Hello,

We sell nursery furniture and need a chest of drawers with a changing place on top. We expect to sell 2,000 a year. It is a mid-priced product, so cost matters, but it mustn't feel cheap.

The parent stands at the front, with the child's head away from them. A loose pad up to 700 mm wide and 600 mm front to back must fit. The surface should be 800 to 1,050 mm above the floor and is wiped with a wet cloth every day, so we want no joints where the child lies. On the other three sides we need barriers at least 65 mm above the bare surface, apart from any rounding at the open front.

When the child outgrows it, the changing part must come off and leave an ordinary chest with no marks in sight.

It may be 1,200 mm wide and reach 800 mm from the wall, or 650 mm once the changing part is off. The whole thing may weigh 80 kg. It travels flat, and parents build it with a screwdriver and a hammer.

We need 120 litres of drawer space. Each drawer carries 8 kg and opens at least 280 mm. Gaps round the shut drawers stay under 5 mm, and there must be 20 mm for fingers wherever a drawer is pulled.

Our test house puts 445 N on the middle of the changing surface. It also presses with 200 N on the front edge, drawers shut, and the unit may not tip. Finally, children climb: with every drawer out and full, and a 27 kg child hanging on one, it must stay upright. Tell us plainly if that depends on anything in the parents' home.

Regards

---

**What the brief turns into**

Three loads matter: 445 N on the middle of the surface, 200 N on its front edge, and a 27 kg child on an open drawer. The last is taken as 267 N (60 lb), far ahead of the feet. The 80 kg limit restrains board thickness.

**1. The chest is shallower than the changing surface**

A 600 mm pad plus a barrier needs over 620 mm of depth. A chest that deep, with handles, would use up the whole 650 mm allowance and add about 8 kg of board. I make the chest 530 mm deep and let the changing top overhang it by 100 mm in front and 90 mm behind. The chest with handles is then 558 mm deep, and the changing top 720 mm.

**2. One thin skin over two leaves**

A full 22 mm board laid on the chest would work, but it puts board on board and adds about 6.5 kg to the part that parents lift off. Instead a 3 mm board, 840 x 697 mm, lies on the chest's own top and is the whole changing surface. A 19 mm leaf is glued under the front overhang and a 16 mm leaf under the rear one. Each clears the chest by 1 mm. A 22 x 1 mm edge band covers the front glue line.

**3. The barriers carry the overhang**

The side barriers are 22 x 75 mm boards on edge, screwed from below through leaves and skin. They act as levers over the chest's front edge. At 200 N each takes 100 N at 100 mm: 10,000 / (22 x 75² / 6) = 0.5 MPa.

The same load tries to lift the rear. It gives about 20 Nm, while the changing top's own 6 kg resists with about 18 Nm. The rear leaf is therefore screwed down, with four screws from below, to two steel brackets under the chest's rear overhang. Nothing pierces the chest's upper face.

People will also lift the chest by its changing top, and with the rear screws alone the front would swing up. Two folded steel hooks, 60 mm wide and 1.5 mm thick, are therefore screwed under the front leaf and reach below the upper rail, which needs no hole for them. A full chest hangs about 500 N on the two. At each, 250 N acts just behind the rail's face, 13 mm from the screws, and 46 mm of width is left beside their holes: 3,250 / (46 x 1.5² / 6) = 188 MPa. Mild steel yields at about 235 MPa, so it bears a steady, even lift, but a jerk or an uneven grip that puts a quarter more on one hook would start to bend it. Wider or thicker hooks have to be worked out for that. With the top drawer out, the hooks come off again.

**4. A wide frame, with inner panels for the drawers**

Drawer fronts that overlap a plain box would save six boards and give wider drawers. But a 16 mm top spanning 1,054 mm, with no rail, would sag about 25 mm under 445 N (taking 2,500 MPa for the board). I use a 22 mm front frame, 90 mm wide, with the drawers inset. Its upper rail stands on edge and is about eight times as stiff as the top. Behind the stiles, two runner panels flush with the opening cut the span to 910 mm and carry the slides. The top alone then sees 445 x 910 / 4 over 508 x 16² / 6, or about 5 MPa.

**5. Three drawers**

The opening is 910 x 663 mm. Three fronts of 904 x 217 mm leave 3 mm gaps. Each box holds 852 x 431 x 132 mm, 48 litres, so 145 in all. Four drawers with the same margins would hold about 113 litres, too little.

The floors are 6 mm board in grooves on four sides. As a simple span front to back, 8 kg bends them about 2 mm; at 3 mm thick it would be eight times that.

**6. Short travel, and a tie to the wall**

The 450 mm slides open 320 mm. Full-extension slides would raise the climbing child's moment from 267 N x 0.345 m = 92 Nm, hanging on the handle, to about 127 Nm.

With all drawers out and full, the chest without its changing top resists only about 51 Nm. Some 9 kg of ballast at the rear would just reach balance, with no margin. I anchor it instead: the missing 41 Nm at a wall screw 864 mm up is about 48 N, shared by two brackets.

The brackets belong to the chest. Once the changing top is off, they move 90 mm forward through windows in the back, onto the same screw holes, and the chest goes up to the wall.

**7. Board and joints**

All boards are MDF, lacquered white. Particleboard would need banding on every edge; MDF can be routed, rounded and lacquered all over. The carcass and drawers are 16 mm. At 22 mm they would add about 18 kg and break the mass limit.

Cams with 34 mm bolts draw the main joints tight with a screwdriver, and dowels locate them. Five cams in each side lie behind its runner panel, so each panel has five 20 mm holes for the driver.

**Making**

- Boards: cut from sheet, grooved and bored on a CNC router, with edge holes on a boring jig, then lacquered. This suits 2,000 a year without special tools. It asks for flat parts, few thicknesses and blind holes that leave board behind them.
- Handles, 6,000 a year: die-cast zinc, drilled, tapped, polished and plated satin chrome. This asks for draft and one plain parting.
- Hooks, 4,000 a year: cut and folded from 1.5 mm zinc-coated steel sheet, painted white. This asks for one bend radius throughout.
- Glued at the factory: the skin, its two leaves and the edge band.
- Bought: six self-closing slides, 42 cams with bolts, 38 dowels of 8 x 30, screws, two glides, two wall brackets and the edge band.

**Assembly at home**

1. Fit bolts and dowels to the bottom; add the sides and the runner panels, with cabinet rails already screwed on.
2. Screw on the glides, slide the back down its grooves, fit the top, and screw the back on to square the carcass.
3. Dowel the lower rail between the stiles, push this frame on and lock it; then fit the upper rail.
4. Screw the brackets under the top's overhang.
5. Screw the barriers to the changing panel, lower it over the chest and screw it to the brackets. Push the two hooks up round the upper rail and screw them under the front overhang.
6. Build the drawers. With the top one out, drive the wall screws through the windows in the back, then slide it in.

**Check against the brief**

Changes called for above and below are still missing from the model that follows and hold up its release: two for the climbing child, one to the drawers' width and one to the hooks.

- Width 1,090 mm; reach from the wall 720 mm; chest alone 558 mm with the brackets moved: met.
- Mass: about 66 kg of board, taking MDF at 750 kg/m³, plus 5 kg of fittings, 71 kg; with MDF at 700 kg/m³ it is 66 kg in all: met by calculation.
- Surface height 933 mm; clear space 792 x 698 mm: met.
- Barriers 75 mm, lower only at the 40 mm front rounding: met. A thick pad takes away from this height. Holding back a rolling child: to be tested.
- No joint under the child: met; the skin's screw holes lie under the barriers. Daily wet wiping of the lacquer: to be tested.
- No marks in sight after removal: no holes show; whether the lacquer wears under the skin and at the hooks is to be tested.
- Drawer space 145 litres, travel 320 mm, gaps 3 mm, or 1.2 mm under the hooks: met.
- Finger room 27 mm at mid-handle and over 22 mm beside the feet: met.
- 8 kg a drawer: slides are rated 25 kg a pair; the whole drawer is to be tested.
- 445 N on the surface: about 5 MPa; to be tested.
- 200 N on the front edge: 20 Nm against about 160 Nm (690 N at 0.235 m), so no tipping: met by calculation. How far the middle of that edge gives is to be tested.
- Climbing child: missed when free-standing. It depends on the parents' home: they must screw both anchors to a wall that holds them, with plugs to suit it, and the anchored chest is to be tested. An interlock must let only one drawer open at a time, at some extra cost: two full ones kept shut add 2 x 155 N x 0.32 m = 99 Nm, so about 150 Nm face the child's 92 Nm. Its rod and catches have to be worked out, as the slides fill the space beside the drawers and only 7 mm is left behind them. The child also exceeds the slides' rating, so a drawer may be damaged: with a full drawer it makes 155 + 267 = 422 N against 245 N, which is missed. It could drop with the child, so stronger slides that open no further must hold 27 kg at the handle of a full drawer, which is to be tested. Such a slide has still to be found.
- Flat pack, screwdriver and hammer: met for the furniture; the wall plugs may need a drill, which the brief doesn't allow for, so the buyer has still to be asked whether parents can be expected to have one.
- Cost: not costed.

Two more points. Lacquer is estimated to cut the 13 mm slide space to 12.7 mm, the slide's own thickness, which leaves no play for the boards' tolerances, so drawers may bind. The boxes must be made narrower, by an amount still to be settled. And the hooks that hold down the front of the changing top take up 1.8 mm of the 3 mm gap over the top drawer. Held only at the rear, the changing top would be no safe grip for lifting the chest, and people will use it as one. That the hooks and the rear fixings together carry the full chest is to be shown by a trial lift.

design.py (build123d, millimetres) builds the pieces and their assembly, and ends with product, the parts list, where each made piece names the folder of its shop programs. Its other words: bodies: what moves as one, the first standing still; joins: how the copies of a body hold; joints: a tree, each at 0 in the pose drawn; holds_by: the pair that keeps a setting, or hand, or load; flexible: thin and springy; stops: copies that meet at the end of a range; order: each copy with the way it comes from, and how far; show: about six seconds of the product at work; carries: the load of its use; yearly: how many are made in a year; spec: the ratings, loads, sizes and flows of such a product.

FILE: design.py
"""Flat-pack changing dresser: three inset drawers in a wide front frame, under a changing top that comes off."""
import math

from build123d import *


# Chest. x runs from the middle, y back from the frame's face, z up from the floor.
WIDTH, HEIGHT, DEPTH = 1090, 930, 530
BOARD, THICK = 16, 22  # carcass and drawers; frame and changing top
FRAME_W = 90  # stiles and rails
RAIL_Z = 87  # underside of the lower rail
SIDE_INSET, SIDE_REAR, SIDE_LIFT = 2, 494, 10
EDGE_R = 1  # on the faces that a hand meets
BACK_T, BACK_INSET = 3, 8
GROOVE_DEPTH, GROOVE_PLAY, PANEL_PLAY = 6, 0.8, 0.5
CAM_ACCESS, WINDOW_W = 20, 60  # ways for a screwdriver: through the runner panels to the sides' cams, through the back to the wall
FRAME_PLAY = 0.5  # at the butt ends of stiles and lower rail, which dowels locate

# Drawers
DRAWERS, GAP, FRONT_SETBACK = 3, 3, 5
BOX_L, BOX_H, BOX_LIFT, BOX_TAIL = 455, 150, 20, 8
FLOOR_T, FLOOR_LIFT = 6, 12

# Handle
HANDLE_CENTRES = 288  # standard handle spacing, 9 x 32
HANDLE_W, HANDLE_PROUD, BAR_T = 15, 33, 6
BOW_R, CROWN_R, HANDLE_EDGE_R = 2800, 25, 1
FOOT_W, FOOT_R = 15, 16
DRAFT, INNER_DRAFT = 1, 3
M4, M4_CORE, M4_CLEAR, HANDLE_SCREW_L, TAP_DEPTH, TAP_DRILL_DEPTH = 4, 3.3, 4.5, 35, 22, 25
HOLLOW_D, HOLLOW_L, PIN_D, CORE_DRAFT = 9, 11, 3.2, 1.5  # each foot is cored out to a funnel that leads the screw into its thread

# Changing top
TRAY_W, TRAY_D, LEAF_D = 840, 720, 100
BARRIER_H, BARRIER_INSET, NOSE_R = 75, 2, 40
DECK_T, BAND_T = 3, 1  # one thin board is the whole changing surface; the edge band covers its glue line with the front leaf
TRAY_PLAY = 1  # between each leaf and the chest
HOOK_W, HOOK_T, HOOK_REACH, HOOK_LIP, HOOK_R = 60, 1.5, 30, 12, 5  # they hold the front down, from under the upper rail
HOOK_PLAY, HOOK_SCREW_Y = 0.3, 12  # below the rail; ahead of its face

# Holes for the fittings: 15 mm cams on 34 mm bolts, 8 x 30 dowels, chipboard screws
CAM_HOLE, CAM_DEPTH, CAM_SETBACK, BOLT_HOLE, BOLT_DEPTH, BOLT_WAY = 15.2, 12.5, 34, 5, 12, 8
DOWEL_D, DOWEL_L, DOWEL_IN_FACE, FACE_ROOM, EDGE_ROOM = 8, 30, 10, 1, 0.5
LONG, SHORT, SMALL = (4, 50), (4, 15), (3, 20)  # diameter and length
PILOT, SCREW_PLAY, TIP_ROOM, HEAD_SUNK = 0.7, 0.5, 1, 0.5

# Where the fittings sit
GRID, CAM_FROM_END, GLIDE_FROM_END = 32, 80, 40
RAIL_CAM_X, RAIL_DOWEL_X = (-352, 0, 352), (-320, 320)
PANEL_CAM_Z, PANEL_DOWEL_Z, SIDE_CAM_Z, SIDE_DOWEL_Z, RAIL_CAM_Z = (210, 626), 594, (60, 425, 790), (92, 758), 872  # on the front edges
RAIL_END_PITCH = 50  # two dowels at each end keep the lower rail from rocking
BACK_SCREW_X, BACK_SCREW_Z = (-350, 0, 350), (300, 560, 820)
FRONT_LEAF_Y, DECK_SCREW_Y, REAR_LEAF_Y = (-75, -50, -25), (100, 260, 420), 555
REAR_BARRIER_X, BARRIER_DOWEL_Z, CORNER_SCREW_Z, BRACKET_X = (-300, 0, 300), 955, 985, (-370, 370)

# Bought: self-closing ball slide 35 x 450, cam and bolt, glide, wall bracket
SLIDE_L, SLIDE_H, SLIDE_DEEP, STROKE = 450, 35, 13, 320
SLIDE_T, SLIDE_BALL, SLIDE_HOLE, DRAWER_RAIL_H, STOP_AT = 1.2, 4, 4.5, 26.6, 15
CABINET_RAIL_HOLES, DRAWER_RAIL_HOLES = (37, 229, 421), (35, 225, 415)
CATCH_L, CATCH_T, CATCH_W, CATCH_PAD, CATCH_BITE = 100, 0.8, 12, 55, 2  # the pad lies ahead of the barb
CAM_D, CAM_H, CAM_LOCK = 15, 12, 90  # drawn where it first grips; it is tightened on toward half a turn
GLIDE_D, GLIDE_SEAT = 15, 5
BRACKET_L, BRACKET_H, BRACKET_W, BRACKET_T, BRACKET_PITCH = 130, 70, 50, 3, 30
BRACKET_ROWS, WALL_SLOT_AT, WALL_SLOT = (22, 67, 112), 50, (16, 5.5)  # from its corner

# Worked out
HANDS = LEFT, RIGHT = -1, 1
X, Y, Z = Vector(1, 0, 0), Vector(0, 1, 0), Vector(0, 0, 1)
OPEN_X, OPEN_Z, OPEN_TOP = WIDTH / 2 - FRAME_W, RAIL_Z + FRAME_W, HEIGHT - FRAME_W  # the drawer opening
INNER_X, UNDER_TOP = WIDTH / 2 - SIDE_INSET - BOARD, HEIGHT - BOARD
BACK_Y = SIDE_REAR - BACK_INSET - BACK_T
SIDE_X, PANEL_X, TOP_Z, BOTTOM_Z = INNER_X + BOARD / 2, OPEN_X + BOARD / 2, HEIGHT - BOARD / 2, RAIL_Z + FRAME_W / 2  # middles of the boards
UNDER_BOTTOM, ON_BOTTOM, ON_DECK = BOTTOM_Z - BOARD / 2, BOTTOM_Z + BOARD / 2, HEIGHT + DECK_T
CAM_Y = THICK + CAM_FROM_END, BACK_Y - CAM_FROM_END
DOWEL_Y = CAM_Y[0] - GRID, CAM_Y[1] + GRID
TONGUE = GROOVE_DEPTH - PANEL_PLAY
PITCH = (OPEN_TOP - OPEN_Z - GAP) / DRAWERS
FRONT_H, FRONT_Z = PITCH - GAP, OPEN_Z + (PITCH + GAP) / 2
BOX_X, BOX_Z = OPEN_X - SLIDE_DEEP - BOARD, OPEN_Z + GAP + BOX_LIFT + BOX_H / 2  # inner face of a drawer side; its middle
BOX_FRONT = FRONT_SETBACK + BOARD
BOX_REAR, FLOOR_Z = BOX_FRONT + BOX_L - BOX_TAIL - BOARD, BOX_Z - BOX_H / 2 + FLOOR_LIFT + FLOOR_T / 2
TRAY_REAR, BARRIER_X = TRAY_D - LEAF_D, TRAY_W / 2 - BARRIER_INSET - THICK / 2
DECK_FRONT, DECK_REAR, BARRIER_L = BAND_T - LEAF_D, TRAY_REAR - THICK, TRAY_D - THICK
FRONT_LEAF_D, REAR_LEAF_D, REAR_BARRIER_H = -DECK_FRONT - TRAY_PLAY, DECK_REAR - DEPTH - TRAY_PLAY, ON_DECK + BARRIER_H - UNDER_TOP
LIFTS = [Pos(0, 0, k * PITCH) for k in range(DRAWERS)]


def at(origin, x_dir, z_dir):
    return Plane(origin, x_dir, z_dir).location


def on_side(hand, spots):
    return [s for s in spots if s.position.X * hand > 0]


def in_each_drawer(spots):
    return [lift * s for lift in LIFTS for s in spots]


# Each board has its origin in the middle of its bored face, with z out of that face and x along its length.
SIDE_AT = {h: at((h * INNER_X, (THICK + SIDE_REAR) / 2, (SIDE_LIFT + UNDER_TOP) / 2), Z, -h * X) for h in HANDS}
PANEL_AT = {h: at((h * OPEN_X, (THICK + BACK_Y) / 2, (ON_BOTTOM + UNDER_TOP) / 2), Z, -h * X) for h in HANDS}
STILE_AT = {h: at((h * (OPEN_X + FRAME_W / 2), THICK, (OPEN_TOP - FRAME_PLAY) / 2), Z, Y) for h in HANDS}
TOP_AT = at((0, (THICK + DEPTH) / 2, UNDER_TOP), X, -Z)
BOTTOM_AT = at((0, (THICK + BACK_Y) / 2, ON_BOTTOM), X, Z)
BACK_AT = at((0, BACK_Y + BACK_T, (UNDER_BOTTOM + UNDER_TOP + TONGUE) / 2), X, Y)
UPPER_RAIL_AT = at((0, THICK, HEIGHT - FRAME_W / 2), X, Y)
LOWER_RAIL_AT = at((0, THICK, RAIL_Z + FRAME_W / 2), X, Y)
FRONT_AT = at((0, BOX_FRONT, FRONT_Z), X, Y)
BOX_SIDE_AT = {h: at((h * BOX_X, BOX_FRONT + BOX_L / 2, BOX_Z), Y, -h * X) for h in HANDS}
BOX_BACK_AT = at((0, BOX_REAR, BOX_Z), X, -Y)
FLOOR_AT = at((0, (BOX_FRONT + BOX_REAR) / 2, FLOOR_Z + FLOOR_T / 2), X, Z)
DECK_AT = at((0, (DECK_FRONT + DECK_REAR) / 2, HEIGHT), X, -Z)
FRONT_LEAF_AT = at((0, DECK_FRONT + FRONT_LEAF_D / 2, ON_DECK - THICK), X, -Z)
REAR_LEAF_AT = at((0, DECK_REAR - REAR_LEAF_D / 2, UNDER_TOP), X, -Z)
BAND_AT = at((0, -LEAF_D, ON_DECK - THICK / 2), X, -Y)
BARRIER_AT = {h: at((h * BARRIER_X + THICK / 2, BARRIER_L / 2 - LEAF_D, ON_DECK + BARRIER_H / 2), Y, X) for h in HANDS}
REAR_BARRIER_AT = at((0, DECK_REAR, UNDER_TOP + REAR_BARRIER_H / 2), X, -Y)

# A cam or dowel joint lies where a face meets an edge: z points into the edge, x to the cam's side of that board.
SIDE_CAMS, SIDE_DOWELS = ([at((h * INNER_X, y, BOTTOM_Z), -Z, -h * X) for h in HANDS for y in ys] for ys in (CAM_Y, DOWEL_Y))
FOOT_CAMS, FOOT_DOWELS = ([at((h * PANEL_X, y, ON_BOTTOM), -h * X, Z) for h in HANDS for y in ys] for ys in (CAM_Y, DOWEL_Y))
TOP_CAMS = [at((h * SIDE_X, y, UNDER_TOP), -h * X, -Z) for h in HANDS for y in CAM_Y]
TOP_DOWELS = [at((h * x, y, UNDER_TOP), X, -Z) for h in HANDS for x in (PANEL_X, SIDE_X) for y in DOWEL_Y]
STILE_CAMS, STILE_DOWELS = ([at((h * x, THICK, z), -h * X, Y) for h in HANDS for x, zs in ((PANEL_X, inner), (SIDE_X, outer)) for z in zs]
                            for inner, outer in ((PANEL_CAM_Z, SIDE_CAM_Z), ([PANEL_DOWEL_Z], SIDE_DOWEL_Z)))
UPPER_CAMS, UPPER_DOWELS = ([at((x, THICK, TOP_Z), -Z, Y) for x in xs] for xs in (RAIL_CAM_X, RAIL_DOWEL_X))
CORNER_CAMS = [at((h * SIDE_X, THICK, RAIL_CAM_Z), -h * X, Y) for h in HANDS]
LOWER_CAMS, LOWER_DOWELS = ([at((x, THICK, BOTTOM_Z), Z, Y) for x in xs] for xs in (RAIL_CAM_X, RAIL_DOWEL_X))
FRAME_DOWELS = [at((h * (OPEN_X - DOWEL_L / 2 + DOWEL_IN_FACE), THICK / 2, BOTTOM_Z + k * RAIL_END_PITCH / 2), Y, h * X) for h in HANDS for k in (-1, 1)]
HIDDEN_CAMS = [joint for joint in TOP_CAMS + STILE_CAMS + CORNER_CAMS if abs(joint.position.X) > INNER_X and joint.position.Z > ON_BOTTOM]  # behind the runner panels
BOX_CAMS, BOX_DOWELS = ([at((h * (BOX_X + BOARD / 2), BOX_FRONT, BOX_Z + z), -h * X, Y) for h in HANDS for z in zs] for zs in ((-GRID, GRID), (0,)))
BARRIER_DOWELS = [at((h * BARRIER_X, DECK_REAR, BARRIER_DOWEL_Z), X, -Y) for h in HANDS]

# Bought units, and the screws: a screw's place is the top of its head, or the underside of a handle screw's, with z pointing out.
SLIDES = [at((h * OPEN_X, THICK, BOX_Z), -Y, -h * X) for h in HANDS]
GLIDES = [at((h * SIDE_X, SIDE_REAR - GLIDE_FROM_END, SIDE_LIFT), X, -Z) for h in HANDS]
BRACKETS = [at((x, TRAY_REAR, UNDER_TOP), X, -Z) for x in BRACKET_X]
HOOKS = [at((x, 0, ON_DECK - THICK), X, -Z) for x in BRACKET_X]
HOOK_HOLES = [Pos(h * BRACKET_PITCH / 2, HOOK_SCREW_Y, SHORT[0] / 2) for h in HANDS]  # the heads stand a little proud of the thin steel
HOOK_SCREWS = [hook * hole for hook in HOOKS for hole in HOOK_HOLES]
HANDLE_AT = at((0, FRONT_SETBACK, FRONT_Z), X, -Y)
HEAD_PROUD = SHORT[0] - SLIDE_HOLE / 2  # a countersunk head in a plain hole
CABINET_SCREWS = in_each_drawer([s * Pos(-x, 0, SLIDE_T + HEAD_PROUD) for s in SLIDES for x in CABINET_RAIL_HOLES])
RAIL_SCREWS = [s * Pos(-x, 0, SLIDE_DEEP - SLIDE_T - HEAD_PROUD) * Rot(180, 0, 0) for s in SLIDES for x in DRAWER_RAIL_HOLES]
BOX_SCREWS = [at((h * (BOX_X + BOARD), BOX_REAR + BOARD / 2, BOX_Z + z), Y, h * X) for h in HANDS for z in (-GRID, GRID)]
HANDLE_SCREWS = [at((h * HANDLE_CENTRES / 2, BOX_FRONT, FRONT_Z), X, Y) for h in HANDS]
BACK_SCREWS = [at((x, BACK_Y + BACK_T, z), X, Y) for x, z in [*[(x, BOTTOM_Z) for x in BACK_SCREW_X], *[(h * PANEL_X, z) for h in HANDS for z in BACK_SCREW_Z]]]
DECK_SCREWS = [at((h * BARRIER_X, y, HEIGHT + HEAD_SUNK), X, -Z) for h in HANDS for y in DECK_SCREW_Y]  # sunk, to spare the chest's top
FRONT_LEAF_SCREWS = [at((h * BARRIER_X, y, ON_DECK - THICK), X, -Z) for h in HANDS for y in FRONT_LEAF_Y]
REAR_LEAF_SCREWS = [at((h * BARRIER_X, REAR_LEAF_Y, UNDER_TOP), X, -Z) for h in HANDS]
REAR_BARRIER_SCREWS = [at((x, TRAY_REAR, TOP_Z), X, Y) for x in REAR_BARRIER_X]
CORNER_SCREWS = [at((h * BARRIER_X, TRAY_REAR, CORNER_SCREW_Z), X, Y) for h in HANDS]
LEAF_SCREWS = FRONT_LEAF_SCREWS + REAR_LEAF_SCREWS
GLIDE_SCREWS = [glide * Pos(0, 0, GLIDE_SEAT) for glide in GLIDES]
# The brackets anchor the chest's top and stay on it; the changing top is screwed to their middle row.
# Without it they move forward through the back, their first row on the top's pilots, and the chest goes up to the wall.
HOLD_DOWN_SCREWS, ANCHOR_SCREWS = ([b * Pos(h * BRACKET_PITCH / 2, row, BRACKET_T) for b in BRACKETS for h in HANDS] for row in BRACKET_ROWS[1:])


# Features that the boards share. Each cuts the part being built, at those spots that lie on it.
def blank(length, width, thick, rounded=()):
    """A board under z = 0; rounded names the faces whose edges are eased: 0 the far one, -1 the bored one."""
    Box(length, width, thick, align=(Align.CENTER, Align.CENTER, Align.MAX))
    if rounded:
        fillet([edge for k in rounded for edge in edges().group_by(Axis.Z)[k]], EDGE_R)


def bore(place, spots, d, depth):
    with Locations(*[place.inverse() * s for s in spots]):
        Hole(d / 2, depth)


def cam_at(joint):
    return joint * at((BOARD / 2, 0, CAM_SETBACK), -Z, X)


def face_joints(place, cams=(), dowels=()):
    for spots, d, depth in (cams, BOLT_HOLE, BOLT_DEPTH), (dowels, DOWEL_D, DOWEL_IN_FACE + FACE_ROOM):
        if spots:
            bore(place, spots, d, depth)


def edge_joints(place, cams=(), dowels=()):
    bore(place, dowels, DOWEL_D, DOWEL_L - DOWEL_IN_FACE + EDGE_ROOM)
    if cams:
        bore(place, cams, BOLT_WAY, CAM_SETBACK)
        bore(place, map(cam_at, cams), CAM_HOLE, CAM_DEPTH)


def pilots(place, spots, screw):
    bore(place, spots, PILOT * screw[0], screw[1] + TIP_ROOM)


def countersinks(place, spots, screw, sunk=0):
    with Locations(*[place.inverse() * s * Pos(0, 0, sunk) for s in spots]):
        CounterSinkHole((screw[0] + SCREW_PLAY) / 2, screw[0] + sunk, screw[1], 90)


def groove(place, middle, length, panel):
    """A round-ended groove along the board's length, about the given point of a thin panel."""
    spot = (place.inverse() * Pos(middle)).position
    with BuildSketch() as slot, Locations((spot.X, spot.Y)):
        SlotCenterToCenter(length, panel + GROOVE_PLAY)
    extrude(slot.sketch, -GROOVE_DEPTH, mode=Mode.SUBTRACT)


def make_side(hand):
    place = SIDE_AT[hand]
    seat = UNDER_BOTTOM + math.sqrt((BACK_T + GROOVE_PLAY) ** 2 - BACK_T ** 2) / 2  # the back stands in the groove's round end
    with BuildPart() as side:
        blank(UNDER_TOP - SIDE_LIFT, SIDE_REAR - THICK, BOARD, rounded=[0])
        groove(place, (0, BACK_Y + BACK_T / 2, (seat + UNDER_TOP) / 2), UNDER_TOP - seat, BACK_T)
        face_joints(place, SIDE_CAMS, SIDE_DOWELS)
        edge_joints(place, TOP_CAMS + STILE_CAMS + CORNER_CAMS, TOP_DOWELS + STILE_DOWELS)
        pilots(place, GLIDE_SCREWS, SMALL)
    return side.part


def make_runner_panel(hand):  # flush with the opening, it carries the slides
    place = PANEL_AT[hand]
    with BuildPart() as panel:
        blank(UNDER_TOP - ON_BOTTOM, BACK_Y - THICK, BOARD)
        edge_joints(place, FOOT_CAMS + STILE_CAMS, FOOT_DOWELS + TOP_DOWELS + STILE_DOWELS)
        bore(place, map(cam_at, HIDDEN_CAMS), CAM_ACCESS, FRAME_W)
        pilots(place, CABINET_SCREWS, SHORT)
        pilots(place, BACK_SCREWS, SMALL)
    return panel.part


def make_top():
    with BuildPart() as top:
        blank(WIDTH, DEPTH - THICK, BOARD, rounded=[0])
        groove(TOP_AT, BACK_AT.position - Y * BACK_T / 2, 2 * (INNER_X + GROOVE_DEPTH), BACK_T)
        face_joints(TOP_AT, TOP_CAMS, TOP_DOWELS)
        edge_joints(TOP_AT, UPPER_CAMS, UPPER_DOWELS)
        pilots(TOP_AT, ANCHOR_SCREWS, SHORT)
    return top.part


def make_bottom():
    with BuildPart() as bottom:
        blank(2 * INNER_X, BACK_Y - THICK, BOARD)
        face_joints(BOTTOM_AT, FOOT_CAMS, FOOT_DOWELS)
        edge_joints(BOTTOM_AT, SIDE_CAMS + LOWER_CAMS, SIDE_DOWELS + LOWER_DOWELS)
        pilots(BOTTOM_AT, BACK_SCREWS, SMALL)
    return bottom.part


def make_back():
    height = UNDER_TOP + TONGUE - UNDER_BOTTOM
    with BuildPart() as back:
        blank(2 * (INNER_X + TONGUE), height, BACK_T)
        with BuildSketch(), Locations([(x, -height / 2) for x in BRACKET_X]):  # windows in its upper edge, in line with the wall screws
            SlotCenterToCenter(2 * (TONGUE + WALL_SLOT_AT), WINDOW_W, rotation=90)
        extrude(amount=-BACK_T, mode=Mode.SUBTRACT)
        countersinks(BACK_AT, BACK_SCREWS, SMALL)
    return back.part


def make_stile(hand):
    with BuildPart() as stile:
        blank(OPEN_TOP - FRAME_PLAY, FRAME_W, THICK, rounded=[0])
        face_joints(STILE_AT[hand], STILE_CAMS, STILE_DOWELS)
        edge_joints(STILE_AT[hand], dowels=FRAME_DOWELS)
    return stile.part


def make_upper_rail():
    with BuildPart() as rail:
        blank(WIDTH, FRAME_W, THICK, rounded=[0])
        face_joints(UPPER_RAIL_AT, UPPER_CAMS + CORNER_CAMS, UPPER_DOWELS)
    return rail.part


def make_lower_rail():
    with BuildPart() as rail:
        blank(2 * (OPEN_X - FRAME_PLAY), FRAME_W, THICK, rounded=[0])
        face_joints(LOWER_RAIL_AT, LOWER_CAMS, LOWER_DOWELS + FRAME_DOWELS)
    return rail.part


def make_drawer_front():
    with BuildPart() as front:
        blank(2 * (OPEN_X - GAP), FRONT_H, BOARD, rounded=[0, -1])
        groove(FRONT_AT, (0, 0, FLOOR_Z), 2 * (BOX_X + GROOVE_DEPTH), FLOOR_T)
        face_joints(FRONT_AT, BOX_CAMS, BOX_DOWELS)
        bore(FRONT_AT, HANDLE_SCREWS, M4_CLEAR, BOARD)
    return front.part


def make_drawer_side(hand):
    place = BOX_SIDE_AT[hand]
    with BuildPart() as side:
        blank(BOX_L, BOX_H, BOARD, rounded=[0, -1])
        groove(place, (0, place.position.Y, FLOOR_Z), BOX_L, FLOOR_T)
        edge_joints(place, BOX_CAMS, BOX_DOWELS)
        pilots(place, RAIL_SCREWS, SHORT)
        countersinks(place, BOX_SCREWS, LONG)
    return side.part


def make_drawer_back():
    with BuildPart() as back:
        blank(2 * BOX_X, BOX_H, BOARD, rounded=[0, -1])
        groove(BOX_BACK_AT, (0, 0, FLOOR_Z), 2 * BOX_X, FLOOR_T)
        pilots(BOX_BACK_AT, BOX_SCREWS, LONG)
    return back.part


def make_drawer_bottom():
    with BuildPart() as bottom:
        blank(2 * (BOX_X + TONGUE), BOX_REAR - BOX_FRONT + 2 * TONGUE, FLOOR_T)
    return bottom.part


def make_changing_board():
    with BuildPart() as deck:
        blank(TRAY_W, DECK_REAR - DECK_FRONT, DECK_T)
        bore(DECK_AT, LEAF_SCREWS, LONG[0] + SCREW_PLAY, LONG[1])
        countersinks(DECK_AT, DECK_SCREWS, SMALL, HEAD_SUNK)
    return deck.part

def make_front_leaf():
    with BuildPart() as leaf:
        blank(TRAY_W, FRONT_LEAF_D, THICK - DECK_T, rounded=[-1])
        countersinks(FRONT_LEAF_AT, FRONT_LEAF_SCREWS, LONG)
        pilots(FRONT_LEAF_AT, HOOK_SCREWS, SHORT)
    return leaf.part


def make_rear_leaf():  # level with the chest's top on both faces
    with BuildPart() as leaf:
        blank(TRAY_W, REAR_LEAF_D, BOARD, rounded=[-1])
        countersinks(REAR_LEAF_AT, REAR_LEAF_SCREWS, LONG)
        pilots(REAR_LEAF_AT, HOLD_DOWN_SCREWS, SHORT)
        pilots(REAR_LEAF_AT, REAR_BARRIER_SCREWS, LONG)
    return leaf.part


def make_side_barrier():
    place = BARRIER_AT[RIGHT]
    with BuildPart() as barrier:
        with BuildSketch() as outline:
            Rectangle(BARRIER_L, BARRIER_H)
            fillet(outline.vertices().group_by(Axis.X)[0].sort_by(Axis.Y)[-1], NOSE_R)
        extrude(amount=-THICK)
        fillet(barrier.edges().filter_by(Plane.XY), EDGE_R)
        edge_joints(place, dowels=BARRIER_DOWELS)
        pilots(place, LEAF_SCREWS + CORNER_SCREWS, LONG)
        pilots(place, DECK_SCREWS, SMALL)
    return barrier.part


def make_rear_barrier():
    with BuildPart() as barrier:
        blank(TRAY_W, REAR_BARRIER_H, THICK, rounded=[0, -1])
        face_joints(REAR_BARRIER_AT, dowels=BARRIER_DOWELS)
        countersinks(REAR_BARRIER_AT, CORNER_SCREWS + REAR_BARRIER_SCREWS, LONG)
    return barrier.part


def make_front_hook():
    """Folded steel, screwed under the front leaf: it reaches down the upper rail's face, under it and up behind."""
    leg, heel, seat = TRAY_PLAY, -THICK - TRAY_PLAY, ON_DECK - THICK - OPEN_TOP + HOOK_PLAY  # its faces toward the rail
    out, tail, low = leg + HOOK_T, heel - HOOK_T, seat + HOOK_T
    with BuildPart() as hook:
        with BuildSketch(Plane.YZ.offset(-HOOK_W / 2)) as section:
            Polygon((leg, 0), (leg + HOOK_REACH, 0), (leg + HOOK_REACH, HOOK_T), (out, HOOK_T), (out, low), (tail, low),
                    (tail, low - HOOK_LIP), (heel, low - HOOK_LIP), (heel, seat), (leg, seat), align=None)
            for r, bends in (EDGE_R + HOOK_T, ((leg, 0), (out, low), (tail, low))), (EDGE_R, ((out, HOOK_T), (leg, seat), (heel, seat))):
                fillet([section.vertices().sort_by_distance((*bend, 0))[0] for bend in bends], r)
        extrude(amount=HOOK_W)
        fillet(hook.edges().filter_by(Axis.Z).group_by(Axis.Y)[-1], HOOK_R)
        countersinks(Pos(), HOOK_HOLES, SHORT)
    return hook.part


BOW_AXIS = Axis((0, 0, HANDLE_PROUD - BOW_R), Y)

def make_finger_room():
    """The room between the handle's feet and under its bowed bar."""
    middle, lean = (HANDLE_CENTRES - FOOT_W) / 2 + FOOT_R, HANDLE_PROUD * math.tan(math.radians(INNER_DRAFT))
    with BuildPart() as room:
        with Locations(BOW_AXIS.location):
            Cylinder(BOW_R - BAR_T, 1.5 * FOOT_R)
        Box(2 * middle, 2 * FOOT_R, HANDLE_PROUD, align=(Align.CENTER, Align.CENTER, Align.MIN), mode=Mode.INTERSECT)
        with GridLocations(2 * middle, 0, 2, 1):
            Cone(FOOT_R, FOOT_R + lean, HANDLE_PROUD, align=(Align.CENTER, Align.CENTER, Align.MIN), mode=Mode.SUBTRACT)
        fillet(room.faces().sort_by(Axis.Z)[-1].edges().filter_by(lambda e: e.length < 3 * FOOT_R), 1.5 * HANDLE_EDGE_R)
    return room.part


def make_foot_core():
    slope, funnel = math.tan(math.radians(CORE_DRAFT)), HOLLOW_L - (HOLLOW_D - M4) / 2
    with BuildPart() as core:
        with BuildSketch(Plane.XZ) as outline:
            Polygon((0, 0), (HOLLOW_D / 2, 0), (HOLLOW_D / 2 - slope * funnel, funnel), (PIN_D / 2, HOLLOW_L + (M4 - PIN_D) / 2),
                    (PIN_D / 2 - slope * (TAP_DRILL_DEPTH - HOLLOW_L), TAP_DRILL_DEPTH), (0, TAP_DRILL_DEPTH), align=None)
            fillet(outline.vertices().filter_by(lambda v: v.X > 0 and v.Y > 0), HANDLE_EDGE_R / 2)
        revolve(axis=Axis.Z)
    return core.part


def make_handle(tapped=True):
    end = (HANDLE_CENTRES + FOOT_W) / 2 - FOOT_R
    with BuildPart() as handle:
        with BuildSketch() as plan:
            SlotCenterToCenter(2 * end, 2 * FOOT_R)
            Rectangle(2 * HANDLE_CENTRES, HANDLE_W, mode=Mode.INTERSECT)
        extrude(amount=HANDLE_PROUD + 1, taper=DRAFT)
        with BuildSketch(Plane.YZ) as crown:
            with Locations((0, HANDLE_PROUD - CROWN_R)):
                Circle(CROWN_R)
        revolve(crown.sketch.rotate(BOW_AXIS, -4), BOW_AXIS, 8, mode=Mode.INTERSECT)
        fillet(handle.edges().filter_by(lambda e: e.center().Z > 1), HANDLE_EDGE_R)
        add(make_finger_room(), mode=Mode.SUBTRACT)
        with GridLocations(HANDLE_CENTRES, 0, 2, 1):
            add(make_foot_core(), mode=Mode.SUBTRACT)
            if tapped:
                Hole(M4_CORE / 2, TAP_DRILL_DEPTH)
                Hole(M4 / 2, TAP_DEPTH)
    return handle.part


def turned(*outline):
    with BuildPart() as part:
        with BuildSketch(Plane.XZ):
            Polygon(*outline, align=None)
        revolve(axis=Axis.Z)
    return part.part


def make_screw(d, length):
    return turned((0, -length), (0.04 * d, -length), (d / 2, 1.2 * d - length), (d / 2, -d / 2), (d, 0), (0, 0))


def make_handle_screw():  # ISO 7045 M4
    return turned((0, -HANDLE_SCREW_L), (1.55, -HANDLE_SCREW_L), (M4 / 2, 0.5 - HANDLE_SCREW_L), (M4 / 2, 0), (4, 0), (4, 1.4), (2.45, 3.1), (0, 3.1))


def make_cam_bolt():  # thread plain and cross recess left off
    thread = [(0, -11), (1.6, -11), (3.1, -8.5), (3.1, 0)]
    shank = [(3.75, 0), (3.75, 1.5), (3, 1.5), (3, 24.9), (2, 25.9)]
    return turned(*thread, *shank, (2, 29.9), (3.4, 30.4), (3.4, 31.6), (2.6, 32.4), (0, 32.4))


def make_cam():
    low = (Align.CENTER, Align.CENTER, Align.MIN)
    with BuildPart() as cam:
        Cylinder(CAM_D / 2, CAM_H, align=(Align.CENTER, Align.CENTER, Align.MAX))
        with Locations((1.1, 0, -CAM_H)):  # off-centre track, which draws the bolt's head in
            Cylinder(5, CAM_H - 3, align=low, mode=Mode.SUBTRACT)
        with BuildSketch(Plane.XZ), Locations((6.75, -BOARD / 2)):  # slot for the bolt's neck
            Rectangle(7.5, 4.6)
        revolve(axis=Axis.Z, revolution_arc=200, mode=Mode.SUBTRACT)
        with Locations((CAM_D / 2, 0, -CAM_H)):  # mouth for the head
            Box(CAM_D, 7.4, 7.7, align=low, mode=Mode.SUBTRACT)
        for turn in 0, 90:  # driver slots
            Box(7.5, 1.3, 4.4, rotation=(0, 0, turn), mode=Mode.SUBTRACT)
    return cam.part


def make_dowel():  # fluted, and tapped dry into its holes; drawn plain
    r, end = DOWEL_D / 2, DOWEL_L - DOWEL_IN_FACE
    return turned((0, -DOWEL_IN_FACE), (r - 1, -DOWEL_IN_FACE), (r, 1 - DOWEL_IN_FACE), (r, end - 1), (r - 1, end), (0, end))


def make_glide():  # under the rear of each side; the stiles are the front legs
    r, head, hole = GLIDE_D / 2, SMALL[0] + 0.5, (SMALL[0] + SCREW_PLAY) / 2
    seat = [(head, SIDE_LIFT), (head, GLIDE_SEAT + 0.5), (hole, GLIDE_SEAT + hole - SMALL[0])]
    return turned((hole, 0), (r, 0), (r, SIDE_LIFT - 2), (r - 2, SIDE_LIFT), *seat)


def make_edge_band():
    with BuildPart() as band:
        blank(TRAY_W, THICK, BAND_T)
        fillet(band.edges().group_by(Axis.Z)[-1].filter_by(Axis.X), BAND_T / 2)
    return band.part


# With all three drawers loaded and right out the chest tips on a slope of 7 degrees, so it must be anchored.
# The wall screws are driven last, from inside with the top drawer out, through the windows in the back.
def make_wall_bracket():  # its wall screw and plug are left undrawn
    with BuildPart() as bracket:
        with BuildSketch(Plane.YZ) as section:
            for size in (BRACKET_L, BRACKET_T), (BRACKET_T, BRACKET_H):
                Rectangle(*size, align=Align.MIN)
            fillet(section.vertices().sort_by_distance((0, 0, 0))[1], BRACKET_T)
            fillet(section.vertices().sort_by_distance((0, 0, 0))[0], 2 * BRACKET_T)
        extrude(amount=BRACKET_W / 2, both=True)
        countersinks(Pos(), [Pos(h * BRACKET_PITCH / 2, row, BRACKET_T) for h in HANDS for row in BRACKET_ROWS], SHORT)
        with BuildSketch(Plane.XZ), Locations((0, WALL_SLOT_AT)):
            SlotOverall(*WALL_SLOT, rotation=90)
        extrude(amount=-BRACKET_T, mode=Mode.SUBTRACT)
    return bracket.part


def slide_rail(height, web, lip, turned_in, back, front):
    """A rolled channel from x = back to front, its web at z = web and its lips at z = lip."""
    deep, inward = abs(lip - web), math.copysign(SLIDE_T, lip - web)
    with BuildPart() as rail:
        with BuildSketch(Plane.YZ.offset(back)), Locations((0, (web + lip) / 2)):
            Rectangle(height, deep)
            Rectangle(height - 2 * SLIDE_T, deep - 2 * SLIDE_T, mode=Mode.SUBTRACT)
            with Locations((0, inward)):
                Rectangle(height - 2 * SLIDE_T - 2 * turned_in, deep, mode=Mode.SUBTRACT)
        extrude(amount=front - back)
        fillet(rail.edges().filter_by(Axis.X).group_by(Axis.Z)[0 if web < lip else -1], SLIDE_T)
    return rail.part


def ball_rows(d, middle, length, mode):
    """The two rows of balls between the rails, drawn as bars, or their tracks."""
    with Locations(*[Location((middle, h * (SLIDE_H + DRAWER_RAIL_H - 2 * SLIDE_T) / 4, 7.5), (0, 90, 0)) for h in HANDS]):
        Cylinder(d / 2, length, mode=mode)


def make_cabinet_rail():  # the closing spring inside it is left undrawn
    with BuildPart() as rail:
        add(slide_rail(SLIDE_H, 0, SLIDE_DEEP - 0.8, 1.5, -SLIDE_L, 0))
        ball_rows(SLIDE_BALL, -SLIDE_L / 4, SLIDE_L / 2 - STOP_AT, Mode.ADD)
        for x, high in (-SLIDE_L, SLIDE_DEEP - 0.8), (-STOP_AT, SLIDE_DEEP / 2):  # rear stop; front stop for the catch
            with Locations((x, 0, 0)):
                Box(SLIDE_T, SLIDE_H / 3, high, align=(Align.MIN, Align.CENTER, Align.MIN))
        bore(Pos(), [Pos(-x, 0, 0) for x in CABINET_RAIL_HOLES], SLIDE_HOLE, SLIDE_DEEP)
    return rail.part


def make_drawer_rail():
    with BuildPart() as rail:
        add(slide_rail(DRAWER_RAIL_H, SLIDE_DEEP, 4.8, 0, SLIDE_T - SLIDE_L, 0))
        ball_rows(SLIDE_BALL + 0.1, 0, 2 * SLIDE_L, Mode.SUBTRACT)
        bore(Pos(), [Pos(-x, 0, 0) for x in DRAWER_RAIL_HOLES], SLIDE_HOLE, SLIDE_DEEP)
    return rail.part


def make_slide_catch():
    """A spring leaf riveted in the drawer rail: its barb rides in over the front stop and hooks behind it coming out.
    With the drawer right out the pad stands ahead of the frame, and a finger on it lifts the barb clear."""
    barb, web, clear = -STOP_AT - STROKE, SLIDE_DEEP - SLIDE_T, SLIDE_DEEP / 2 + 0.5
    pad, root, end = barb + CATCH_PAD, barb + CATCH_L - 15, barb + CATCH_L
    with BuildPart() as catch:
        with BuildSketch(Plane.XZ):
            Polygon((end, web), (root, web), (pad + 8, clear + 2), (pad - 8, clear + 2), (barb, clear + CATCH_T), (barb - 15, clear + CATCH_T), (barb - 15, clear),
                    (barb - 1, SLIDE_DEEP / 2 - CATCH_BITE), (barb, SLIDE_DEEP / 2 - CATCH_BITE), (barb, clear),
                    (pad - 8, clear + 2 - CATCH_T), (pad + 8, clear + 2 - CATCH_T), (root, web - CATCH_T), (end, web - CATCH_T), align=None)
        extrude(amount=CATCH_W / 2, both=True)
    return catch.part


CAMS = SIDE_CAMS + FOOT_CAMS + TOP_CAMS + STILE_CAMS + UPPER_CAMS + CORNER_CAMS + LOWER_CAMS + in_each_drawer(BOX_CAMS)
DOWELS = SIDE_DOWELS + FOOT_DOWELS + TOP_DOWELS + STILE_DOWELS + UPPER_DOWELS + LOWER_DOWELS + FRAME_DOWELS + BARRIER_DOWELS + in_each_drawer(BOX_DOWELS)
SPOTS = {
    "Cam": CAMS, "Cam bolt": CAMS, "Dowel": DOWELS, "Glide": GLIDES, "Small screw": BACK_SCREWS + GLIDE_SCREWS + DECK_SCREWS,
    "Long screw": LEAF_SCREWS + CORNER_SCREWS + REAR_BARRIER_SCREWS + in_each_drawer(BOX_SCREWS),
    "Short screw": CABINET_SCREWS + ANCHOR_SCREWS + HOLD_DOWN_SCREWS + HOOK_SCREWS + in_each_drawer(RAIL_SCREWS),
    "Handle screw": in_each_drawer(HANDLE_SCREWS),
    **dict.fromkeys(["Cabinet rail", "Drawer rail", "Slide catch"], in_each_drawer(SLIDES)),
}


def copies(piece, places):
    return [place * piece for place in places]


if __name__ == "__main__":
    assembly = Compound(children=[
        BOTTOM_AT * make_bottom(),  # Bottom-1
        SIDE_AT[LEFT] * make_side(LEFT),  # Left side-1
        SIDE_AT[RIGHT] * make_side(RIGHT),  # Right side-1
        PANEL_AT[LEFT] * make_runner_panel(LEFT),  # Left runner panel-1
        PANEL_AT[RIGHT] * make_runner_panel(RIGHT),  # Right runner panel-1
        BACK_AT * make_back(),  # Back-1
        TOP_AT * make_top(),  # Top-1
        STILE_AT[LEFT] * make_stile(LEFT),  # Left stile-1
        STILE_AT[RIGHT] * make_stile(RIGHT),  # Right stile-1
        UPPER_RAIL_AT * make_upper_rail(),  # Upper rail-1
        LOWER_RAIL_AT * make_lower_rail(),  # Lower rail-1
        *copies(make_drawer_front(), in_each_drawer([FRONT_AT])),  # Drawer front
        *copies(make_drawer_side(LEFT), in_each_drawer([BOX_SIDE_AT[LEFT]])),  # Left drawer side
        *copies(make_drawer_side(RIGHT), in_each_drawer([BOX_SIDE_AT[RIGHT]])),  # Right drawer side
        *copies(make_drawer_back(), in_each_drawer([BOX_BACK_AT])),  # Drawer back
        *copies(make_drawer_bottom(), in_each_drawer([FLOOR_AT])),  # Drawer bottom
        *copies(make_handle(), in_each_drawer([HANDLE_AT])),  # Handle
        DECK_AT * make_changing_board(),  # Changing board-1
        FRONT_LEAF_AT * make_front_leaf(),  # Front leaf-1
        REAR_LEAF_AT * make_rear_leaf(),  # Rear leaf-1
        *copies(make_side_barrier(), BARRIER_AT.values()),  # Side barrier
        REAR_BARRIER_AT * make_rear_barrier(),  # Rear barrier-1
        BAND_AT * make_edge_band(),  # Edge band-1
        *copies(make_front_hook(), HOOKS),  # Front hook
        *copies(make_cabinet_rail(), SPOTS["Cabinet rail"]),  # Cabinet rail
        *copies(make_drawer_rail(), SPOTS["Drawer rail"]),  # Drawer rail
        *copies(make_slide_catch(), SPOTS["Slide catch"]),  # Slide catch
        *copies(make_cam(), [cam_at(joint) * Rot(0, 0, -CAM_LOCK) for joint in CAMS]),  # Cam
        *copies(make_cam_bolt(), CAMS),  # Cam bolt
        *copies(make_dowel(), DOWELS),  # Dowel
        *copies(make_screw(*LONG), SPOTS["Long screw"]),  # Long screw
        *copies(make_screw(*SHORT), SPOTS["Short screw"]),  # Short screw
        *copies(make_screw(*SMALL), SPOTS["Small screw"]),  # Small screw
        *copies(make_handle_screw(), SPOTS["Handle screw"]),  # Handle screw
        *copies(make_glide(), GLIDES),  # Glide
        *copies(make_wall_bracket(), BRACKETS),  # Wall bracket
    ])


# Order of assembly
def names(piece, spots):
    return [f"{piece}-{SPOTS[piece].index(s) + 1}" for s in spots]


def put(what, way=Z, travel=60):
    return {"put": [what] if isinstance(what, str) else what, "from": [round(v) for v in way], "travel": travel}


def reach_in(what, *ways):
    """In through the drawer opening, then up, down or across to its place."""
    return {"put": what, "path": [*[way * PITCH for way in ways], -Y * DEPTH]}


def fit(piece, spots, travel=60):
    """Fittings go in along their own axes, those of one direction in one step."""
    ways = {}
    for s in spots:
        ways.setdefault(tuple(round(v) for v in s.z_axis.direction), []).append(s)
    return [put(names(piece, alike), way, travel) for way, alike in ways.items()]

def lock(joints):
    """Each cam drops over its bolt's head, and is turned."""
    # In use the cams may as well lie in their bores before the bolts come in
    steps = []
    for name, joint in zip(names("Cam", joints), joints):
        axis = cam_at(joint).z_axis
        if joint in UPPER_CAMS + LOWER_CAMS:
            step = reach_in([name], axis.direction)
        elif joint in HIDDEN_CAMS:
            step = reach_in([name], axis.direction, -Z)
        else:
            step = put(name, axis.direction, 20)
        steps.append(step | {"turn": {"at": axis.position, "axis": axis.direction, "angle": CAM_LOCK}})
    return steps


def group(name, steps, way, travel=60):
    return [{"group": name, "steps": steps}, put("@" + name, way, travel)]


def pinned(board, cams, dowels):
    return [put(board), *fit("Cam bolt", cams), *fit("Dowel", dowels)]


def mount(board, cams, dowels, way):
    """A board gets its bolts and dowels, is pushed home, and is drawn tight."""
    return group(board.lower(), pinned(board + "-1", cams, dowels), way) + lock(cams)


def runner_panel_steps(name, hand):
    rails = fit("Cabinet rail", on_side(hand, SPOTS["Cabinet rail"]))
    return group(name.lower(), [put(name + "-1"), *rails, *fit("Short screw", on_side(hand, CABINET_SCREWS))], Z)


def drawer_steps(n):
    cams, dowels, box, rail, handle, slides = ([LIFTS[n - 1] * s for s in spots] for spots in (BOX_CAMS, BOX_DOWELS, BOX_SCREWS, RAIL_SCREWS, HANDLE_SCREWS, SLIDES))
    return [*pinned(f"Drawer front-{n}", cams, dowels), put([f"Left drawer side-{n}", f"Right drawer side-{n}"], Y), *lock(cams),
            put(f"Drawer bottom-{n}", Y, DEPTH), put(f"Drawer back-{n}", Y), *fit("Long screw", box),
            put(f"Handle-{n}", -Y), *fit("Handle screw", handle),
            *[put(names("Drawer rail", [s]) + names("Slide catch", [s]), h * X) for h, s in zip(HANDS, slides)], *fit("Short screw", rail)]


def drawer_copies(n):
    return [name for step in drawer_steps(n) for name in step["put"]]


NAMED, NUMBERS = (("Left", LEFT), ("Right", RIGHT)), range(1, DRAWERS + 1)
ORDER = pinned("Bottom-1", FOOT_CAMS, FOOT_DOWELS)
for word, h in NAMED:
    ORDER += mount(f"{word} side", on_side(h, SIDE_CAMS), on_side(h, SIDE_DOWELS), h * X)
    ORDER += runner_panel_steps(f"{word} runner panel", h) + lock(on_side(h, FOOT_CAMS))
ORDER += [*fit("Glide", GLIDES), *fit("Small screw", GLIDE_SCREWS), put("Back-1", Z, HEIGHT), *mount("Top", TOP_CAMS, TOP_DOWELS, Z), *fit("Small screw", BACK_SCREWS)]
ORDER += group("lower frame", [*pinned("Lower rail-1", [], FRAME_DOWELS), *[put(f"{word} stile-1", h * X) for word, h in NAMED],
                               *fit("Cam bolt", STILE_CAMS + LOWER_CAMS), *fit("Dowel", STILE_DOWELS + LOWER_DOWELS)], -Y) + lock(STILE_CAMS + LOWER_CAMS)
ORDER += mount("Upper rail", UPPER_CAMS + CORNER_CAMS, UPPER_DOWELS, -Y)
ORDER += [put(["Wall bracket-1", "Wall bracket-2"], Y), *fit("Short screw", ANCHOR_SCREWS)]
ORDER += group("changing top", [
    put("Changing board-1"), put(["Front leaf-1", "Rear leaf-1"], -Z), put("Edge band-1", -Y),
    *group("barriers", [*pinned("Rear barrier-1", [], BARRIER_DOWELS), put(["Side barrier-1", "Side barrier-2"], -Y), *fit("Long screw", CORNER_SCREWS)], Z),
    *fit("Long screw", LEAF_SCREWS + REAR_BARRIER_SCREWS), *fit("Small screw", DECK_SCREWS)], Z, 80) + fit("Short screw", HOLD_DOWN_SCREWS)
ORDER += [put(["Front hook-1", "Front hook-2"], -Z), *fit("Short screw", HOOK_SCREWS)]
for n in NUMBERS:
    ORDER += group(f"drawer {n}", drawer_steps(n), -Y, DEPTH)

BOARDS = ["Bottom", "Left side", "Right side", "Left runner panel", "Right runner panel", "Back", "Top", "Left stile", "Right stile", "Upper rail", "Lower rail",
          "Drawer front", "Left drawer side", "Right drawer side", "Drawer back", "Drawer bottom", "Changing board", "Front leaf", "Rear leaf", "Side barrier", "Rear barrier"]
SLIDE = {"bought": "self-closing drawer slide 35 x 450 x 12.7, opens 320, 25 kg a pair", "material": "zinc steel", "finish": "zinc steel"}

product = {
    "name": "Three-drawer changing dresser",
    "yearly": 2000,

    "pieces": {
        **{name: {"folder": name.lower().replace(" ", "_"), "material": "MDF", "finish": "white paint"} for name in BOARDS},
        "Handle": {"folder": "handle", "material": "zinc", "finish": "satin chrome", "threads": [
            {"male": False, "d": M4, "pitch": 0.7, "from": [h * HANDLE_CENTRES / 2, 0, HOLLOW_L], "to": [h * HANDLE_CENTRES / 2, 0, TAP_DEPTH]} for h in HANDS]},
        "Front hook": {"folder": "front_hook", "material": "zinc steel", "finish": "white paint"},
        "Cabinet rail": SLIDE | {"grams": 240},
        "Drawer rail": SLIDE | {"grams": 160},
        "Slide catch": SLIDE | {"material": "spring steel", "grams": 10, "flexible": True},
        "Cam": {"bought": "cabinet cam fitting 15 x 12, board 16, for bolt 24 or 34, zinc", "material": "zinc", "finish": "zinc", "grams": 7.3},
        "Cam bolt": {"bought": "cam connector bolt 34, wood thread, 5 mm hole, for 15 mm cam", "material": "zinc steel", "finish": "zinc steel", "grams": 8.7,
                     "threads": [{"male": True, "d": 6.2, "pitch": -2.2, "from": [0, 0, 0], "to": [0, 0, -11]}]},
        "Dowel": {"bought": "beech dowel pin 8 x 30", "material": "beech", "finish": "beech", "grams": 1},
        "Long screw": {"bought": "WOOD %dx%d" % LONG},
        "Short screw": {"bought": "WOOD %dx%d" % SHORT},
        "Small screw": {"bought": "WOOD %dx%d" % SMALL},
        "Handle screw": {"bought": f"ISO7045 M4x{HANDLE_SCREW_L}"},
        "Edge band": {"bought": "ABS edge band 22 x 1, white, hot-melt", "material": "ABS", "finish": "white plastic", "grams": 19},
        "Glide": {"bought": "screw-on furniture glide 15 x 10", "material": "HDPE", "finish": "white plastic", "grams": 1.4},
        "Wall bracket": {"bought": "anti-tip angle bracket 130 x 70 x 50 x 3, with wall screw 5 x 50 and plug", "material": "zinc steel", "finish": "zinc steel", "grams": 222},
    },
    "bodies": {"chest": ["Bottom-1"], **{f"drawer {n}": drawer_copies(n) for n in NUMBERS}},
    # Glued at the factory; all else is put together dry
    "joins": [*[["Changing board-1", glued, "glue"] for glued in ("Front leaf-1", "Rear leaf-1", "Edge band-1")], ["Front leaf-1", "Edge band-1", "glue"]],
    # Each drawer runs on two slides, each with both stops and a closing spring that holds it shut; one of the pair is named,
    # and taking the drawer out past the pressed catches is left out of the range
    "joints": [{"name": f"drawer {n}", "type": "slide", "on": "chest", "moves": f"drawer {n}", "at": (LIFTS[n - 1] * SLIDES[0]).position + X * SLIDE_DEEP / 2,
                "axis": [0, -1, 0], "range": [0, STROKE], "holds_by": [f"Drawer rail-{2 * n}", f"Cabinet rail-{2 * n}"]} for n in NUMBERS],
    "stops": [{"joint": f"drawer {n}", "at": end, "between": [f"{piece}-{2 * n}", f"Cabinet rail-{2 * n}"]}
              for n in NUMBERS for end, piece in ((0, "Drawer rail"), (STROKE, "Slide catch"))],
    "order": ORDER,
    "show": [{"move": {f"drawer {n}": STROKE * (n == out) for n in NUMBERS}, "seconds": 1.5} for out in (3, 2, 1, None)],
    # The proof load of the changing surface, and 8 kg in each drawer
    "carries": [{"on": ["Changing board-1"], "newtons": 445}, {"on": [f"Drawer bottom-{n}" for n in NUMBERS], "newtons": 80 * DRAWERS}],
    "spec": {"size": [WIDTH, TRAY_D, ON_DECK + BARRIER_H], "grams": 66000,
             "loads": [{"on": "Changing board-1", "newtons": 200, "way": [0, 0, -1], "at": [0, DECK_FRONT + 2, ON_DECK]}]},
}
